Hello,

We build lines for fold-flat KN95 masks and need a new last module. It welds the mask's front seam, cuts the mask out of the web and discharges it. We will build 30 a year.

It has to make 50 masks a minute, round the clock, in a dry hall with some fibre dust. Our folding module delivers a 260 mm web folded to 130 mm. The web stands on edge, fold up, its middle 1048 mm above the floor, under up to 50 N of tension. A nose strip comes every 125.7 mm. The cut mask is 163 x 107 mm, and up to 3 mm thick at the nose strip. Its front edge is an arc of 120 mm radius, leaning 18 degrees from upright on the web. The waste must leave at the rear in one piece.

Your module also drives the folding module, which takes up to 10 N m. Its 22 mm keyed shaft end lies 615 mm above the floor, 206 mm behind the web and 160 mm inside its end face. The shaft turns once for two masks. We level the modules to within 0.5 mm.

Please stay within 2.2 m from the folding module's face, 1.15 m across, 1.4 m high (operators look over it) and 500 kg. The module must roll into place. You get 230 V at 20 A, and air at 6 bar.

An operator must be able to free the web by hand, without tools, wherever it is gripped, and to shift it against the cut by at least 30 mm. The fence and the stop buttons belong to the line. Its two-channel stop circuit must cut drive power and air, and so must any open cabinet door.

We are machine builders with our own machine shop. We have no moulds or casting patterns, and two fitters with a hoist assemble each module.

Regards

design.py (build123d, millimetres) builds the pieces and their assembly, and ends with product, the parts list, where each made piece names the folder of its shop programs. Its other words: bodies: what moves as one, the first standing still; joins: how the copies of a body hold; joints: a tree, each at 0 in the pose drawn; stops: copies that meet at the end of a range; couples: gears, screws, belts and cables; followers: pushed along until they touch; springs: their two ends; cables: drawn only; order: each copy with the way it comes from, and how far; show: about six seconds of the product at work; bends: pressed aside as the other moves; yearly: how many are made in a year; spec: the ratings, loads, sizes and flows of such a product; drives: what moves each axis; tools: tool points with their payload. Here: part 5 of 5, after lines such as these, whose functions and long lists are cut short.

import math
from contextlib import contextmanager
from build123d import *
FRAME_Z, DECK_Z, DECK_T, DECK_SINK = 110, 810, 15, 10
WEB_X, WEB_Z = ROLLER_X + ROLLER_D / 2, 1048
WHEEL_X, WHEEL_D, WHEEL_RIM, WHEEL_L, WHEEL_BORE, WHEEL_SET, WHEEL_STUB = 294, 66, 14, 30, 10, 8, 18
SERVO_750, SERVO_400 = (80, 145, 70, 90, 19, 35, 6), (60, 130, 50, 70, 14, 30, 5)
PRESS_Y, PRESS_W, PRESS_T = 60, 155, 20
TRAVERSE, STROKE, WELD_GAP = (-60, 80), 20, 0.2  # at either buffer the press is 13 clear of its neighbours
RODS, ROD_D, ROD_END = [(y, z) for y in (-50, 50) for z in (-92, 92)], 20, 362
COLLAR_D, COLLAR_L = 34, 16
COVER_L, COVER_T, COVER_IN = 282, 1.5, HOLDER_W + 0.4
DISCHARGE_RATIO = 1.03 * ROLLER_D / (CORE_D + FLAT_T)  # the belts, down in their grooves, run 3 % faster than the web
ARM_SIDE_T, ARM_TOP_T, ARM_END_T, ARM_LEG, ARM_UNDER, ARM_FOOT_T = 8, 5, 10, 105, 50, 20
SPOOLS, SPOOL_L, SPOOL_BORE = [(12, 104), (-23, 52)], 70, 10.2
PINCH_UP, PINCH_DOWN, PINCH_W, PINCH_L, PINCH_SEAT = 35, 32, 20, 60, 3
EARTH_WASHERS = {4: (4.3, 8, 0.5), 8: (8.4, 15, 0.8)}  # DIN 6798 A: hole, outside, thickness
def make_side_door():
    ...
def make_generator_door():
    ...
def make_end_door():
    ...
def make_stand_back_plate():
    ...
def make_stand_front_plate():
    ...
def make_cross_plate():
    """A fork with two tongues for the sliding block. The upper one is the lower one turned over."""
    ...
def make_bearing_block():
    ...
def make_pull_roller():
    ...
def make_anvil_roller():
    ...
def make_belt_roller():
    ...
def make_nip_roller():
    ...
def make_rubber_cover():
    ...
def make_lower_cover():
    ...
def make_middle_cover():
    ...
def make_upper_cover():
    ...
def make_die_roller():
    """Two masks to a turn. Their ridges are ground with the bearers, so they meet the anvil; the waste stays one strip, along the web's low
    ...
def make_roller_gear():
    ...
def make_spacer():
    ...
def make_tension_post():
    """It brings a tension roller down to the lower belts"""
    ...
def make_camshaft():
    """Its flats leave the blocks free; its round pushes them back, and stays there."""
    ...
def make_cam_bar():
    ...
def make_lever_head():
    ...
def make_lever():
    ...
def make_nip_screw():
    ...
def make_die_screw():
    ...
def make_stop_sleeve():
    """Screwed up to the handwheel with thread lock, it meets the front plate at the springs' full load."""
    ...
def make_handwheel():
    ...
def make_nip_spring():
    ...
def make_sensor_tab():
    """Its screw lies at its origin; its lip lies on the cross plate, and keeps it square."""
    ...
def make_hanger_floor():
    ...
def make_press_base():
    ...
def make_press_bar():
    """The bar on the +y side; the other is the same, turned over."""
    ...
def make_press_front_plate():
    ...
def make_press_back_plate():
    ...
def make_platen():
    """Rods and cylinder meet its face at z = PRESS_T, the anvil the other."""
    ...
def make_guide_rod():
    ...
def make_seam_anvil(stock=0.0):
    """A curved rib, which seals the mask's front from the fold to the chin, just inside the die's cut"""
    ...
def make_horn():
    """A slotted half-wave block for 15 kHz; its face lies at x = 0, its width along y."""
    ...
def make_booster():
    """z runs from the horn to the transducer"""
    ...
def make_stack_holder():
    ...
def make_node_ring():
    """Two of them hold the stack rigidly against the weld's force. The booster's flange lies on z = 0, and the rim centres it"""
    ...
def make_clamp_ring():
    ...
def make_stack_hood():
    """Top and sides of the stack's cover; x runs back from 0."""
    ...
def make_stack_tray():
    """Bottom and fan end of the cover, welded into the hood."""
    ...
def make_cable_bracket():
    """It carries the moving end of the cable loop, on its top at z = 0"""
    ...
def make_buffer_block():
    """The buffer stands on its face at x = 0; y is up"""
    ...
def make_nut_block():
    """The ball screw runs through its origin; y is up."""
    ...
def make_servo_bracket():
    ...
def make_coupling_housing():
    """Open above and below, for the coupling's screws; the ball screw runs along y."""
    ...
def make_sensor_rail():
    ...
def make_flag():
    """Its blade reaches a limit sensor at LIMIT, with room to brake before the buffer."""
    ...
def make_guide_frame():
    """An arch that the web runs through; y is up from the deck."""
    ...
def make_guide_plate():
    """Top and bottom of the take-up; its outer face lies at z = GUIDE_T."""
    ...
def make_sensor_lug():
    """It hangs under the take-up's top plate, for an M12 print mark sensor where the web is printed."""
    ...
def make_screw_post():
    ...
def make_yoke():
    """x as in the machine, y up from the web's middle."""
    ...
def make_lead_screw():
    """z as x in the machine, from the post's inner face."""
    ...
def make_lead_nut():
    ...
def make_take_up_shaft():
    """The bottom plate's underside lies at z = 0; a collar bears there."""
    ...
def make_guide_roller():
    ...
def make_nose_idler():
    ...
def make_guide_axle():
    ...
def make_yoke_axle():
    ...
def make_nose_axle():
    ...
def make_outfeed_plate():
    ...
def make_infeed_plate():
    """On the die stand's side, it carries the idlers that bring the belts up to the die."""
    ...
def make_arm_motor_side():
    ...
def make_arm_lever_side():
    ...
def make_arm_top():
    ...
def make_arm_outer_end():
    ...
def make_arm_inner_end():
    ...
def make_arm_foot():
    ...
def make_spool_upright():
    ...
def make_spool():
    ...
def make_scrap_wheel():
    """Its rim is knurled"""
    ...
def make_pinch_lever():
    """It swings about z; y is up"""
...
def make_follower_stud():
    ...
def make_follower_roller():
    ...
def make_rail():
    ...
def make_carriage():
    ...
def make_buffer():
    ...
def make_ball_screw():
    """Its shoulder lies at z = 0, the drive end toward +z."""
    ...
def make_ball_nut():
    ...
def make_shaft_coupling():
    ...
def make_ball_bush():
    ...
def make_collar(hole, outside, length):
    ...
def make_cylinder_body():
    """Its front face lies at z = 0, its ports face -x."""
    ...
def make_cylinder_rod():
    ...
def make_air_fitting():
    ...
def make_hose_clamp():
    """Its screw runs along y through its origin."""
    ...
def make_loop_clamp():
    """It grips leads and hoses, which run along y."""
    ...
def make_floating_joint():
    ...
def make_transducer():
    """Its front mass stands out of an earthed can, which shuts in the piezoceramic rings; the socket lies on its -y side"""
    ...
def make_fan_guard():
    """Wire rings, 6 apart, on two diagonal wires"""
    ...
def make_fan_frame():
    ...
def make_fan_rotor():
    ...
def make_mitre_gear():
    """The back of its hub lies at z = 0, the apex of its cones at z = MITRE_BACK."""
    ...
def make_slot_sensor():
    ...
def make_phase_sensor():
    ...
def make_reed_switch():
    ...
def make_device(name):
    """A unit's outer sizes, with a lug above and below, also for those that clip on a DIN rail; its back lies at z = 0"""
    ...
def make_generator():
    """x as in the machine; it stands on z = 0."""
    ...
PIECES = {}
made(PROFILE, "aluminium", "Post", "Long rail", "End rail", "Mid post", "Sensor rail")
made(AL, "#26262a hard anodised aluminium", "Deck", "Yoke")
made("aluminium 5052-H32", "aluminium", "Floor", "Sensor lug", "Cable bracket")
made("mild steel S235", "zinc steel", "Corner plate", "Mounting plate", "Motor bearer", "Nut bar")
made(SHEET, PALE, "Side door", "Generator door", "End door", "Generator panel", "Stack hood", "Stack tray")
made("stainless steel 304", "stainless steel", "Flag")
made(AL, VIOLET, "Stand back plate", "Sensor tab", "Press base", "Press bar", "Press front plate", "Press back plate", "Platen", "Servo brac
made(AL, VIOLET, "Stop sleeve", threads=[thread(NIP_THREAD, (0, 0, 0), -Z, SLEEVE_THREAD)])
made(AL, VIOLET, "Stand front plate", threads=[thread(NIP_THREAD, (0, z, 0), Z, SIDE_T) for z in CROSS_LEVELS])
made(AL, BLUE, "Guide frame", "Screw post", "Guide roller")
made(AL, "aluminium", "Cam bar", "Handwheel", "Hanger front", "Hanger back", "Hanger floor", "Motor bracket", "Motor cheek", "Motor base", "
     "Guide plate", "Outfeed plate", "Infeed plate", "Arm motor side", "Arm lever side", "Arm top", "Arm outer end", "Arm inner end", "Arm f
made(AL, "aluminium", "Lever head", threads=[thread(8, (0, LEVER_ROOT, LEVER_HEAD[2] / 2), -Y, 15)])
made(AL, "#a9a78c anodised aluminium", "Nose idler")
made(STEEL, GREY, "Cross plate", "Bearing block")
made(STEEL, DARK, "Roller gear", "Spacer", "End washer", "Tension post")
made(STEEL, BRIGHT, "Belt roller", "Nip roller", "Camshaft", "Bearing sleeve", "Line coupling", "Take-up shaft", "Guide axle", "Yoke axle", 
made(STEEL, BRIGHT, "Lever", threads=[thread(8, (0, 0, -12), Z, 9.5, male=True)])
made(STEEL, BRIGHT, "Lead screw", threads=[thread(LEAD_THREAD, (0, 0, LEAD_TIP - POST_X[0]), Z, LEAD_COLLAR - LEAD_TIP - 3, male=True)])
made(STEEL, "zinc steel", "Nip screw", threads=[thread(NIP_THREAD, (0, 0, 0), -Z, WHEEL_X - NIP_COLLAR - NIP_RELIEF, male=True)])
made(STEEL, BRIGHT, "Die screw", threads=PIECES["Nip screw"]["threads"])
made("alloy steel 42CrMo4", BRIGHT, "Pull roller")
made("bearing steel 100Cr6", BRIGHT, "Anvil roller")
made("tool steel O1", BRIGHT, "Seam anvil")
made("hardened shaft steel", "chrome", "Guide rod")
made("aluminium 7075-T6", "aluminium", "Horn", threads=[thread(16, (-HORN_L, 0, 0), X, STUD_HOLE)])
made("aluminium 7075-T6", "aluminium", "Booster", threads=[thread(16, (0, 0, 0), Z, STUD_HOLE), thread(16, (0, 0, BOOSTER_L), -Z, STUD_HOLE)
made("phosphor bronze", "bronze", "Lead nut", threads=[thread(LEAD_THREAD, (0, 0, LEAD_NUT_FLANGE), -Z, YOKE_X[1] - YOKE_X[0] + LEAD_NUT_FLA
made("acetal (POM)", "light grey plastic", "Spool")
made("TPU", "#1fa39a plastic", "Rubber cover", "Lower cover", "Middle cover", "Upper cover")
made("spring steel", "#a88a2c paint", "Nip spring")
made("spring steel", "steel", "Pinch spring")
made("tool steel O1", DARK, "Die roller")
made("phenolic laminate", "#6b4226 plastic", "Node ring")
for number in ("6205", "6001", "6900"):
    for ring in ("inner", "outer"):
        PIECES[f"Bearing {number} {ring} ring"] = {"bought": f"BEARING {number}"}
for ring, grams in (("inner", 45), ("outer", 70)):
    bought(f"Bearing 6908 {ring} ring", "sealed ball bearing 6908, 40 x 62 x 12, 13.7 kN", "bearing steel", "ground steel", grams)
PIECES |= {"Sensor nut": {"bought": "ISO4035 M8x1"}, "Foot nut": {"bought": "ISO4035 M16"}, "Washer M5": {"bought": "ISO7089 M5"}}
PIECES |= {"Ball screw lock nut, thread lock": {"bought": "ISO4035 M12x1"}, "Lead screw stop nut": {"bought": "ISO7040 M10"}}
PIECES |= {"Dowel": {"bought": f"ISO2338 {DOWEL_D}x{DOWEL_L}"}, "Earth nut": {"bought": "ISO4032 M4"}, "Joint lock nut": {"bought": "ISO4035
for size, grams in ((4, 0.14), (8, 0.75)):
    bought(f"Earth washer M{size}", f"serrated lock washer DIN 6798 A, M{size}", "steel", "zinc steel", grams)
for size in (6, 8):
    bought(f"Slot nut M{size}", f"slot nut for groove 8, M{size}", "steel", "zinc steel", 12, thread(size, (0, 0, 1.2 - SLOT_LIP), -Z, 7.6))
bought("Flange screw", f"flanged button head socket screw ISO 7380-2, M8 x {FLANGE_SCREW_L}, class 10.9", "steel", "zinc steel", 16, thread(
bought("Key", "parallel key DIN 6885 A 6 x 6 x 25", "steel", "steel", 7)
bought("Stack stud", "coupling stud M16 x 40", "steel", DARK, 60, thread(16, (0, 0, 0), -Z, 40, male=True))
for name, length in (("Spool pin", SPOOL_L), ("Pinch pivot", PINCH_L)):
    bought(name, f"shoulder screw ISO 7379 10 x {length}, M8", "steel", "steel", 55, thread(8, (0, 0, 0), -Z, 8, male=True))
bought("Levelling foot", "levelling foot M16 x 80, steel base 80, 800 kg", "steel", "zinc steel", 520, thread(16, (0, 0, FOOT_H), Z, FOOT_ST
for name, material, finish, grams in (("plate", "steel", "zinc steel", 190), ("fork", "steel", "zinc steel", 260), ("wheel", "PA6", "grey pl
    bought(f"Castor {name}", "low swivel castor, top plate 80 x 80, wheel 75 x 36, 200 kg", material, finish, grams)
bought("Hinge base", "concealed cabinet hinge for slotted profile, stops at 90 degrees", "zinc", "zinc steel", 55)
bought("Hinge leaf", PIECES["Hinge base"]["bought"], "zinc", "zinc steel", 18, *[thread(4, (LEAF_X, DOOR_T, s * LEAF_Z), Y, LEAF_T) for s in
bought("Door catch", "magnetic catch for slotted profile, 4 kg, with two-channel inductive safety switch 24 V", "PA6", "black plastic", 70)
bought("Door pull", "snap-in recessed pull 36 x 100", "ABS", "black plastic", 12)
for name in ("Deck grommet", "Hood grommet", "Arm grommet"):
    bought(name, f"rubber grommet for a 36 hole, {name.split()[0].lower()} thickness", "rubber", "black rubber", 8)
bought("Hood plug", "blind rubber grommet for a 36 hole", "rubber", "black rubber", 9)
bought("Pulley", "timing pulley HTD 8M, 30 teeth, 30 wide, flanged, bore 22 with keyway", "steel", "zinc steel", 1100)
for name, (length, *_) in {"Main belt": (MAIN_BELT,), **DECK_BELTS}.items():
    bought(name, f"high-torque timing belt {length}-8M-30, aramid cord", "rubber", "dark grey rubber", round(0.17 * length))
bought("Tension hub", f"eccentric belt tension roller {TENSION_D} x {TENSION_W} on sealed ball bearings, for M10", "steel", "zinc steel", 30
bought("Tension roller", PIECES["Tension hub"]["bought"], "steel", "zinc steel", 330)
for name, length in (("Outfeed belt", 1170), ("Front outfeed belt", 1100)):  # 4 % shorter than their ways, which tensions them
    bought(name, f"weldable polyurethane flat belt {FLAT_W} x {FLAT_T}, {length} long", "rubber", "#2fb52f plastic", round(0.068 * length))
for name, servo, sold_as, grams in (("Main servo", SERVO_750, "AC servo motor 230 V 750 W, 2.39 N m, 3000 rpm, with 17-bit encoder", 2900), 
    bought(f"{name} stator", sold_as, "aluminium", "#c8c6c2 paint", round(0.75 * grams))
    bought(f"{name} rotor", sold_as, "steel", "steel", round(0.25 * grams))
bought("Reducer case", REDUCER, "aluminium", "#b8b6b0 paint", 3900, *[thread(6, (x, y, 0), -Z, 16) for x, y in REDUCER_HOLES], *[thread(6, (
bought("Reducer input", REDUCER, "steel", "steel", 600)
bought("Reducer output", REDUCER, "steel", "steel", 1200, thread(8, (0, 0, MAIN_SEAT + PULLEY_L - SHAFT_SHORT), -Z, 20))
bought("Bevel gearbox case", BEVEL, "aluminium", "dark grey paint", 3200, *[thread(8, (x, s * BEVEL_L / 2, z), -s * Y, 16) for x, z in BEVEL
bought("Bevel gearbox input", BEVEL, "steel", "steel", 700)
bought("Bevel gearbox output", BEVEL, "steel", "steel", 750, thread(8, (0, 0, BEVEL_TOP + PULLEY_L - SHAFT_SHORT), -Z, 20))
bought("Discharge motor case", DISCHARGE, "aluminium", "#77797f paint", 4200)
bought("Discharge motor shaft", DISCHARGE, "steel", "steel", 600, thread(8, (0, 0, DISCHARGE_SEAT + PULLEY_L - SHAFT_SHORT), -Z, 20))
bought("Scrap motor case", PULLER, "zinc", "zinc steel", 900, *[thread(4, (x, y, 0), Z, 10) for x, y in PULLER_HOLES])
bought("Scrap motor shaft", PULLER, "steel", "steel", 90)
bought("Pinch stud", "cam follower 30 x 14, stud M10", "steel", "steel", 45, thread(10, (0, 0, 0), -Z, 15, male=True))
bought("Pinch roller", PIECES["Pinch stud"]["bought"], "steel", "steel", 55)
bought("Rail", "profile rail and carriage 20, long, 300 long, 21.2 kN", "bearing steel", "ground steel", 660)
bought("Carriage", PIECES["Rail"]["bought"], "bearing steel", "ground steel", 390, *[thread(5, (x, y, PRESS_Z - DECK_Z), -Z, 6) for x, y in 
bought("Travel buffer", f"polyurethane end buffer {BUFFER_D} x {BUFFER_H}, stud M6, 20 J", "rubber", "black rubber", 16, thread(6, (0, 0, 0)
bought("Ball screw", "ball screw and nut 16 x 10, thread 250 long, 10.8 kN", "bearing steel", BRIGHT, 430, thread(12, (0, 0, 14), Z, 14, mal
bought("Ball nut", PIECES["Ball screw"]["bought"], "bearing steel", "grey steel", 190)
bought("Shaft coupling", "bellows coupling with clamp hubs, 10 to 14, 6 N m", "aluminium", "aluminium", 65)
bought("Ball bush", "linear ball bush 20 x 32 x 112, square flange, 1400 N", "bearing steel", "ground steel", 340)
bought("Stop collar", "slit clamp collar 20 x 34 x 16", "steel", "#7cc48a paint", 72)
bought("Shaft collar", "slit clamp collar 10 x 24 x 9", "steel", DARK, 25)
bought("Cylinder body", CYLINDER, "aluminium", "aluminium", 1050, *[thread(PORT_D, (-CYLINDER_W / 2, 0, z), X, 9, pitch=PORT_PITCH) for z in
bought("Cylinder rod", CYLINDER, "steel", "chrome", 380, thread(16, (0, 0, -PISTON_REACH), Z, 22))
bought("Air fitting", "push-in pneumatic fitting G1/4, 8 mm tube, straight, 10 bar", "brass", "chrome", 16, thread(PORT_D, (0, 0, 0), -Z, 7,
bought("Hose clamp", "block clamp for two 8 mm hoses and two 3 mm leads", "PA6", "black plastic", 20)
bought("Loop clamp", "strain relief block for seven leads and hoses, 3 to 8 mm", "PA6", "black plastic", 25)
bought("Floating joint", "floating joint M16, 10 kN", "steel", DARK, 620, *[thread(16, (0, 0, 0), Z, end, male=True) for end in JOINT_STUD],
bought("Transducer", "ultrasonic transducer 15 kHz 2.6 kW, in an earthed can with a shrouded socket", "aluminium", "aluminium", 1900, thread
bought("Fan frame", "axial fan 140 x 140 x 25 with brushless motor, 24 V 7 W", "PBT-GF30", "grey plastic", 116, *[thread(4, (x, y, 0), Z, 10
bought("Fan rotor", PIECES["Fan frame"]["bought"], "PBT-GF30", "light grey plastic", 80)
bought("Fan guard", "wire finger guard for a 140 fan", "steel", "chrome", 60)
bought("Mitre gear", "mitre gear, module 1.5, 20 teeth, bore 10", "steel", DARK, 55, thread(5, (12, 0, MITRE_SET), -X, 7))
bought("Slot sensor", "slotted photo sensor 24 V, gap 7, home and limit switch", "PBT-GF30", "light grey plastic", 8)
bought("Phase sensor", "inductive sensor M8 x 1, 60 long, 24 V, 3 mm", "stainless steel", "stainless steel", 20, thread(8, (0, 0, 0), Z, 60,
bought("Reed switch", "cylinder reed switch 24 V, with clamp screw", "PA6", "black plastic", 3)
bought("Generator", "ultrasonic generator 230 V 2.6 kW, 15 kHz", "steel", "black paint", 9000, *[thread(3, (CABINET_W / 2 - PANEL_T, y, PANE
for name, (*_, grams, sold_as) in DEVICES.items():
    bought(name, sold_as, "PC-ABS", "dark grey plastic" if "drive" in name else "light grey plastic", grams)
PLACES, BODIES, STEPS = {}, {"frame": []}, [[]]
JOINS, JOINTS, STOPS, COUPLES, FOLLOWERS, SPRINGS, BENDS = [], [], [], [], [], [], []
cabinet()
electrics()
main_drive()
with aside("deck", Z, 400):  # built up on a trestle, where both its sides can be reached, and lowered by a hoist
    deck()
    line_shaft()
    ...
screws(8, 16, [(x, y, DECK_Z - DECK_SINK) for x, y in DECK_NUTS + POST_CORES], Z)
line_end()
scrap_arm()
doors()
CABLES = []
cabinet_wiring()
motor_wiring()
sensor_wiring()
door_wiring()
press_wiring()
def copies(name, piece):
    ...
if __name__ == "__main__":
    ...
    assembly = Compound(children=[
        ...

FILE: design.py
        *copies("Hanger floor", make_hanger_floor()),  # Hanger floor
        *copies("Sensor rail", make_sensor_rail()),  # Sensor rail
        *copies("Buffer block", make_buffer_block()),  # Buffer block
        *copies("Press base", make_press_base()),  # Press base
        *copies("Nut block", make_nut_block()),  # Nut block
        *copies("Press front plate", make_press_front_plate()),  # Press front plate
        *copies("Press back plate", make_press_back_plate()),  # Press back plate
        *copies("Press bar", make_press_bar()),  # Press bar
        *copies("Platen", make_platen()),  # Platen
        *copies("Seam anvil", make_seam_anvil()),  # Seam anvil
        *copies("Guide rod", make_guide_rod()),  # Guide rod
        *copies("Guide roller", make_guide_roller()),  # Guide roller
        *copies("Guide axle", make_guide_axle()),  # Guide axle
        *copies("Flag", make_flag()),  # Flag
        *copies("Cable bracket", make_cable_bracket()),  # Cable bracket
        *copies("Stack holder", make_stack_holder()),  # Stack holder
        *copies("Booster", make_booster()),  # Booster
        *copies("Node ring", make_node_ring()),  # Node ring
        *copies("Clamp ring", make_clamp_ring()),  # Clamp ring
        *copies("Horn", make_horn()),  # Horn
        *copies("Stack tray", make_stack_tray()),  # Stack tray
        *copies("Stack hood", make_stack_hood()),  # Stack hood
        *copies("Servo bracket", make_servo_bracket()),  # Servo bracket
        *copies("Coupling housing", make_coupling_housing()),  # Coupling housing
        *copies("Cross plate", make_cross_plate()),  # Cross plate
        *copies("Pull roller", make_pull_roller()),  # Pull roller
        *copies("Stand back plate", make_stand_back_plate()),  # Stand back plate
        *copies("Nip roller", make_nip_roller()),  # Nip roller
        *copies("Rubber cover", make_rubber_cover()),  # Rubber cover
        *copies("Bearing block", make_bearing_block()),  # Bearing block
        *copies("Camshaft", make_camshaft()),  # Camshaft
        *copies("Cam bar", make_cam_bar()),  # Cam bar
        *copies("Lever head", make_lever_head()),  # Lever head
        *copies("Lever", make_lever()),  # Lever
        *copies("Nip spring", make_nip_spring()),  # Nip spring
        *copies("Stand front plate", make_stand_front_plate()),  # Stand front plate
        *copies("Nip screw", make_nip_screw()),  # Nip screw
        *copies("Stop sleeve", make_stop_sleeve()),  # Stop sleeve
        *copies("Handwheel", make_handwheel()),  # Handwheel
        *copies("Roller gear", make_roller_gear()),  # Roller gear
        *copies("Spacer", make_spacer()),  # Spacer
        *copies("Anvil roller", make_anvil_roller()),  # Anvil roller
        *copies("Die roller", make_die_roller()),  # Die roller
        *copies("Die screw", make_die_screw()),  # Die screw
        *copies("Sensor tab", make_sensor_tab()),  # Sensor tab
        *copies("Belt roller", make_belt_roller()),  # Belt roller
        *copies("Lower cover", make_lower_cover()),  # Lower cover
        *copies("Middle cover", make_middle_cover()),  # Middle cover
        *copies("Upper cover", make_upper_cover()),  # Upper cover
        *copies("Tension post", make_tension_post()),  # Tension post
        *copies("Screw post", make_screw_post()),  # Screw post
        *copies("Guide plate", make_guide_plate()),  # Guide plate
        *copies("Sensor lug", make_sensor_lug()),  # Sensor lug
        *copies("Lead screw", make_lead_screw()),  # Lead screw
        *copies("Take-up shaft", make_take_up_shaft()),  # Take-up shaft
        *copies("Yoke", make_yoke()),  # Yoke
        *copies("Lead nut", make_lead_nut()),  # Lead nut
        *copies("Yoke axle", make_yoke_axle()),  # Yoke axle
        *copies("Guide frame", make_guide_frame()),  # Guide frame
        *copies("Outfeed plate", make_outfeed_plate()),  # Outfeed plate
        *copies("Infeed plate", make_infeed_plate()),  # Infeed plate
        *copies("Nose idler", make_nose_idler()),  # Nose idler
        *copies("Nose axle", make_nose_axle()),  # Nose axle
        *copies("Arm foot", make_arm_foot()),  # Arm foot
        *copies("Arm inner end", make_arm_inner_end()),  # Arm inner end
        *copies("Arm motor side", make_arm_motor_side()),  # Arm motor side
        *copies("Scrap wheel", make_scrap_wheel()),  # Scrap wheel
        *copies("Arm lever side", make_arm_lever_side()),  # Arm lever side
        *copies("Pinch lever", make_pinch_lever()),  # Pinch lever
        *copies("Pinch spring", make_pinch_spring()),  # Pinch spring
        *copies("Arm outer end", make_arm_outer_end()),  # Arm outer end
        *copies("Arm top", make_arm_top()),  # Arm top
        *copies("Spool upright", make_spool_upright()),  # Spool upright
        *copies("Spool", make_spool()),  # Spool
        *copies("Side door", make_side_door()),  # Side door
        *copies("Generator door", make_generator_door()),  # Generator door
        *copies("End door", make_end_door()),  # End door
        *copies("Slot nut M6", make_slot_nut(6)),  # Slot nut M6
        *copies("Slot nut M8", make_slot_nut(8)),  # Slot nut M8
        *copies("Castor plate", make_castor_plate()),  # Castor plate
        *copies("Castor fork", make_castor_fork()),  # Castor fork
        *copies("Castor wheel", make_castor_wheel()),  # Castor wheel
        *copies("Foot nut", make_nut(16, 24, 8)),  # Foot nut
        *copies("Levelling foot", make_foot()),  # Levelling foot
        *copies("Earth washer M8", make_washer(*EARTH_WASHERS[8])),  # Earth washer M8
        *copies("Earth washer M4", make_washer(*EARTH_WASHERS[4])),  # Earth washer M4
        *copies("Earth nut", make_nut(4, 7, 3.2)),  # Earth nut
        *copies("Main servo drive", make_device("Main servo drive")),  # Main servo drive
        *copies("Traverse servo drive", make_device("Traverse servo drive")),  # Traverse servo drive
        *copies("Discharge motor drive", make_device("Discharge motor drive")),  # Discharge motor drive
        *copies("Controller", make_device("Controller")),  # Controller
        *copies("Safety relay", make_device("Safety relay")),  # Safety relay
        *copies("Power supply", make_device("Power supply")),  # Power supply
        *copies("Scrap motor drive", make_device("Scrap motor drive")),  # Scrap motor drive
        *copies("Line socket", make_device("Line socket")),  # Line socket
        *copies("Main breaker", make_device("Main breaker")),  # Main breaker
        *copies("Contactor", make_device("Contactor")),  # Contactor
        *copies("Terminal strip", make_device("Terminal strip")),  # Terminal strip
        *copies("Press valve", make_device("Press valve")),  # Press valve
        *copies("Air regulator", make_device("Air regulator")),  # Air regulator
        *copies("Generator", make_generator()),  # Generator
        *copies("Reducer case", make_reducer_case()),  # Reducer case
        *copies("Reducer input", make_reducer_input()),  # Reducer input
        *copies("Reducer output", make_reducer_output()),  # Reducer output
        *copies("Main servo stator", make_servo_stator(SERVO_750)),  # Main servo stator
        *copies("Main servo rotor", make_servo_rotor(SERVO_750)),  # Main servo rotor
        *copies("Key", make_key()),  # Key
        *copies("Pulley", make_pulley()),  # Pulley
        *copies("Deck grommet", make_grommet(DECK_T)),  # Deck grommet
        *copies("Dowel", make_dowel()),  # Dowel
        *copies("Bevel gearbox case", make_bevel_case()),  # Bevel gearbox case
        *copies("Bevel gearbox input", make_bevel_input()),  # Bevel gearbox input
        *copies("Bevel gearbox output", make_bevel_output()),  # Bevel gearbox output
        *copies("Bearing 6908 inner ring", make_ring("6908", outer=False)),  # Bearing 6908 inner ring
        *copies("Bearing 6908 outer ring", make_ring("6908", outer=True)),  # Bearing 6908 outer ring
        *copies("Rail", make_rail()),  # Rail
        *copies("Carriage", make_carriage()),  # Carriage
        *copies("Travel buffer", make_buffer()),  # Travel buffer
        *copies("Slot sensor", make_slot_sensor()),  # Slot sensor
        *copies("Ball bush", make_ball_bush()),  # Ball bush
        *copies("Stop collar", make_collar(ROD_D, COLLAR_D, COLLAR_L)),  # Stop collar
        *copies("Bearing 6900 inner ring", make_ring("6900", outer=False)),  # Bearing 6900 inner ring
        *copies("Bearing 6900 outer ring", make_ring("6900", outer=True)),  # Bearing 6900 outer ring
        *copies("Hose clamp", make_hose_clamp()),  # Hose clamp
        *copies("Loop clamp", make_loop_clamp()),  # Loop clamp
        *copies("Floating joint", make_floating_joint()),  # Floating joint
        *copies("Joint lock nut", make_nut(16, 24, 8)),  # Joint lock nut
        *copies("Cylinder body", make_cylinder_body()),  # Cylinder body
        *copies("Cylinder rod", make_cylinder_rod()),  # Cylinder rod
        *copies("Air fitting", make_air_fitting()),  # Air fitting
        *copies("Reed switch", make_reed_switch()),  # Reed switch
        *copies("Stack stud", make_stud()),  # Stack stud
        *copies("Transducer", make_transducer()),  # Transducer
        *copies("Fan frame", make_fan_frame()),  # Fan frame
        *copies("Fan rotor", make_fan_rotor()),  # Fan rotor
        *copies("Fan guard", make_fan_guard()),  # Fan guard
        *copies("Hood grommet", make_grommet(COVER_T)),  # Hood grommet
        *copies("Hood plug", make_hood_plug()),  # Hood plug
        *copies("Ball screw", make_ball_screw()),  # Ball screw
        *copies("Ball nut", make_ball_nut()),  # Ball nut
        *copies("Bearing 6001 inner ring", make_ring("6001", outer=False)),  # Bearing 6001 inner ring
        *copies("Bearing 6001 outer ring", make_ring("6001", outer=True)),  # Bearing 6001 outer ring
        *copies("Ball screw lock nut, thread lock", make_nut(12, 18, 6)),  # Ball screw lock nut, thread lock
        *copies("Shaft coupling", make_shaft_coupling()),  # Shaft coupling
        *copies("Traverse servo stator", make_servo_stator(SERVO_400)),  # Traverse servo stator
        *copies("Traverse servo rotor", make_servo_rotor(SERVO_400)),  # Traverse servo rotor
        *copies("Bearing 6205 inner ring", make_ring("6205", outer=False)),  # Bearing 6205 inner ring
        *copies("Bearing 6205 outer ring", make_ring("6205", outer=True)),  # Bearing 6205 outer ring
        *copies("Flange screw", make_flange_screw()),  # Flange screw
        *copies("Phase sensor", make_phase_sensor()),  # Phase sensor
        *copies("Sensor nut", make_nut(8, 13, 4)),  # Sensor nut
        *copies("Discharge motor case", make_discharge_case()),  # Discharge motor case
        *copies("Discharge motor shaft", make_discharge_shaft()),  # Discharge motor shaft
        *copies("Main belt", make_toothed_belt("Main belt")),  # Main belt
        *copies("Entry belt", make_toothed_belt("Entry belt")),  # Entry belt
        *copies("Middle belt", make_toothed_belt("Middle belt")),  # Middle belt
        *copies("Die belt", make_toothed_belt("Die belt")),  # Die belt
        *copies("Discharge belt", make_toothed_belt("Discharge belt")),  # Discharge belt
        *copies("Tension hub", make_tension_hub()),  # Tension hub
        *copies("Tension roller", make_tension_roller()),  # Tension roller
        *copies("Mitre gear", make_mitre_gear()),  # Mitre gear
        *copies("Shaft collar", make_collar(WHEEL_BORE, 24, 9)),  # Shaft collar
        *copies("Lead screw stop nut", make_lock_nut()),  # Lead screw stop nut
        *copies("Washer M5", make_washer(5.3, 10, 1)),  # Washer M5
        *copies("Outfeed belt", make_flat_belt("rear")),  # Outfeed belt
        *copies("Front outfeed belt", make_flat_belt("front")),  # Front outfeed belt
        *copies("Arm grommet", make_grommet(ARM_END_T)),  # Arm grommet
        *copies("Scrap motor case", make_puller_case()),  # Scrap motor case
        *copies("Scrap motor shaft", make_puller_shaft()),  # Scrap motor shaft
        *copies("Pinch pivot", make_shoulder_screw(PINCH_L)),  # Pinch pivot
        *copies("Pinch stud", make_follower_stud()),  # Pinch stud
        *copies("Pinch roller", make_follower_roller()),  # Pinch roller
        *copies("Spool pin", make_shoulder_screw(SPOOL_L)),  # Spool pin
        *copies("Hinge base", make_hinge_base()),  # Hinge base
        *copies("Hinge leaf", make_hinge_leaf()),  # Hinge leaf
        *copies("Door catch", make_door_catch()),  # Door catch
        *copies("Door pull", make_door_pull()),  # Door pull
        *copies("Screw M8x50", make_cap_screw(8, 50)),  # Screw M8x50
        *copies("Screw M8x14, thread lock", make_cap_screw(8, 14)),  # Screw M8x14, thread lock
        *copies("Screw M8x20", make_cap_screw(8, 20)),  # Screw M8x20
        *copies("Screw M8x12", make_cap_screw(8, 12)),  # Screw M8x12
        *copies("Screw M4x6", make_cap_screw(4, 6)),  # Screw M4x6
        *copies("Screw M4x8", make_cap_screw(4, 8)),  # Screw M4x8
        *copies("Screw M6x12", make_cap_screw(6, 12)),  # Screw M6x12
        *copies("Button screw M3x8", make_button_screw(3, 8)),  # Button screw M3x8
        *copies("Screw M6x25, thread lock", make_cap_screw(6, 25)),  # Screw M6x25, thread lock
        *copies("Screw M6x20, thread lock", make_cap_screw(6, 20)),  # Screw M6x20, thread lock
        *copies("Screw M6x20", make_cap_screw(6, 20)),  # Screw M6x20
        *copies("Screw M8x20, thread lock", make_cap_screw(8, 20)),  # Screw M8x20, thread lock
        *copies("Screw M8x35", make_cap_screw(8, 35)),  # Screw M8x35
        *copies("Screw M6x25", make_cap_screw(6, 25)),  # Screw M6x25
        *copies("Screw M8x25", make_cap_screw(8, 25)),  # Screw M8x25
        *copies("Screw M5x20", make_cap_screw(5, 20)),  # Screw M5x20
        *copies("Screw M8x30", make_cap_screw(8, 30)),  # Screw M8x30
        *copies("Screw M4x20, thread lock", make_cap_screw(4, 20)),  # Screw M4x20, thread lock
        *copies("Screw M3x8", make_cap_screw(3, 8)),  # Screw M3x8
        *copies("Screw M8x35, thread lock", make_cap_screw(8, 35)),  # Screw M8x35, thread lock
        *copies("Set screw M6x20, thread lock", make_set_screw(6, 20)),  # Set screw M6x20, thread lock
        *copies("Screw M5x12, thread lock", make_cap_screw(5, 12)),  # Screw M5x12, thread lock
        *copies("Screw M8x30, thread lock", make_cap_screw(8, 30)),  # Screw M8x30, thread lock
        *copies("Screw M5x35", make_cap_screw(5, 35)),  # Screw M5x35
        *copies("Screw M5x30", make_cap_screw(5, 30)),  # Screw M5x30
        *copies("Screw M4x35, thread lock", make_cap_screw(4, 35)),  # Screw M4x35, thread lock
        *copies("Screw M4x10, thread lock", make_cap_screw(4, 10)),  # Screw M4x10, thread lock
        *copies("Screw M4x16, thread lock", make_cap_screw(4, 16)),  # Screw M4x16, thread lock
        *copies("Screw M8x70", make_cap_screw(8, 70)),  # Screw M8x70
        *copies("Screw M5x20, thread lock", make_cap_screw(5, 20)),  # Screw M5x20, thread lock
        *copies("Screw M6x65, thread lock", make_cap_screw(6, 65)),  # Screw M6x65, thread lock

        *copies("Button screw M4x12, thread lock", make_button_screw(4, 12)),  # Button screw M4x12, thread lock
        *copies("Button screw M4x10, thread lock", make_button_screw(4, 10)),  # Button screw M4x10, thread lock
        *copies("Set screw M6x8, thread lock", make_set_screw(6, 8)),  # Set screw M6x8, thread lock
        *copies("Set screw M5x8, thread lock", make_set_screw(5, 8)),  # Set screw M5x8, thread lock
        *copies("Screw M6x16, thread lock", make_cap_screw(6, 16)),  # Screw M6x16, thread lock
        *copies("Screw M5x25", make_cap_screw(5, 25)),  # Screw M5x25
        *copies("Screw M8x40", make_cap_screw(8, 40)),  # Screw M8x40
        *copies("Screw M10x45", make_cap_screw(10, 45)),  # Screw M10x45
        *copies("Screw M10x80", make_cap_screw(10, 80)),  # Screw M10x80
        *copies("Screw M5x16", make_cap_screw(5, 16)),  # Screw M5x16
        *copies("Button screw M5x20", make_button_screw(5, 20)),  # Button screw M5x20
        *copies("Screw M6x30", make_cap_screw(6, 30)),  # Screw M6x30
        *copies("Screw M8x16", make_cap_screw(8, 16)),  # Screw M8x16
        *copies("Screw M4x16", make_cap_screw(4, 16)),  # Screw M4x16
        *copies("Button screw M4x16", make_button_screw(4, 16)),  # Button screw M4x16
        *copies("Button screw M4x12", make_button_screw(4, 12)),  # Button screw M4x12
        *copies("Screw M6x16", make_cap_screw(6, 16)),  # Screw M6x16
        *copies("Button screw M4x6, thread lock", make_button_screw(4, 6)),  # Button screw M4x6, thread lock
    ])


def cycle(k):
    """One mask: the shut press runs with the web, opens, flies back and shuts again, while the rollers make half a turn."""
    def move(seconds, share, **joints):
        turn = 180 * (k + share)
        return {"move": {"main drive": turn, "discharge drive": DISCHARGE_RATIO * turn, "scrap puller": 1.65 * turn, "fan": 4 * turn, **joints}, "seconds": seconds, "steady": True}

    return [move(0.35, 0.29, traverse=-36), move(0.1, 0.375, press=STROKE, traverse=-46), move(0.3, 0.625, traverse=46), move(0.1, 0.71, press=0, traverse=36), move(0.35, 1, traverse=0)]


product = {
    "name": "KN95 mask line: seam welding, cutting and discharge module",
    "yearly": 30,
    "pieces": PIECES,
    "bodies": BODIES,
    "joins": JOINS,
    "joints": JOINTS,
    "stops": STOPS,
    "couples": COUPLES,
    "followers": FOLLOWERS,
    "springs": SPRINGS,
    "bends": BENDS,
    "drives": [
        {"joint": "main drive", "by": ["Main servo stator-1", "Main servo rotor-1"], "rated": 56, "peak": 120, "speed": 360},
        {"joint": "traverse", "by": ["Traverse servo stator-1", "Traverse servo rotor-1"], "rated": 700, "peak": 2100, "speed": 480},
        {"joint": "press", "by": ["Cylinder body-1", "Cylinder rod-1"], "rated": 2700, "peak": 3000, "speed": 250},
        {"joint": "discharge drive", "by": ["Discharge motor case-1", "Discharge motor shaft-1"], "rated": 27, "peak": 40, "speed": 360},
        {"joint": "scrap puller", "by": ["Scrap motor case-1", "Scrap motor shaft-1"], "rated": 2.5, "peak": 6, "speed": 360},
        {"joint": "fan", "by": ["Fan frame-1", "Fan rotor-1"], "rated": 0.015, "peak": 0.03, "speed": 15000},
    ],
    "tools": [{"on": "Seam anvil-1", "at": [WEB_X + WELD_GAP, PRESS_Y, WEB_Z], "payload_kg": 0.01}],  # a mask weighs a few grams
    # Supply, all. 230 V 20 A comes from the line's main cabinet to the line socket, 6 bar air to the regulator.
    #   230 V 18 A: socket, breaker C25, contactor, terminal strip; from its fuses, 1.5 mm2 to each drive and 2.5 mm2 to the generator (12 A).
    #   230 V 1 A, ahead of the contactor: the breaker's load side, a 4 A fuse on the terminal strip, power supply.
    #   Earth: socket, earth bar, a core to each device and motor, and a wire each to a screw of its own on mounting plate, floor, frame, deck and press.
    #     The press's wire rolls in the cable loop, and a strap goes on to the stack's cover. The doors carry nothing electric, and have no strap.
    #   24 V 10 A from the power supply, 1.5 mm2 to three fuses on the terminal strip: 2 A for the controller (0.5 A), 1 A for the fan (0.3 A),
    #     and 6 A for the safety relay with door switches (0.6 A) and, through its contacts, the controller's outputs (1 A), the dump valve (0.2 A) and the scrap motor drive (peak 4.8 A).
    # Main servo (peak 16.5 A) and traverse servo (peak 8.4 A): a power and an encoder cable from their drives. None has a brake: nothing falls.
    # Discharge motor (peak 4 A) and scrap motor (2 A, peak 4.8 A): power and feedback in one cable from their drives.
    # Transducer: a screened lead from the generator, which a controller output triggers. Each of the four drives has a signal cable from the controller.
    # Press: a controller output, the 5/2 valve, two hoses. Two reed switches, three slot sensors and the phase sensor: controller inputs.
    # Line: run, speed, ready and fault go between the line's panel and the controller through the line socket.
    # Stop: the line's stop buttons come in on two channels through the line socket to the safety relay, and so does the switch in each of the five door catches.
    #   Its seven contacts drop the contactor, take the three mains drives' enable away, and cut the scrap motor drive, the controller's outputs
    #   and the dump valve, which lets the air out of the press. A core beside the outputs' supply tells the controller.
    #   The entry end is shut by the folding module, which stands against it.
    "cables": CABLES,
    "order": STEPS[0],
    "show": [move for k in range(5) for move in cycle(k)],
    "spec": {"grams": 420000, "volts": 230, "watts": 4000},
}
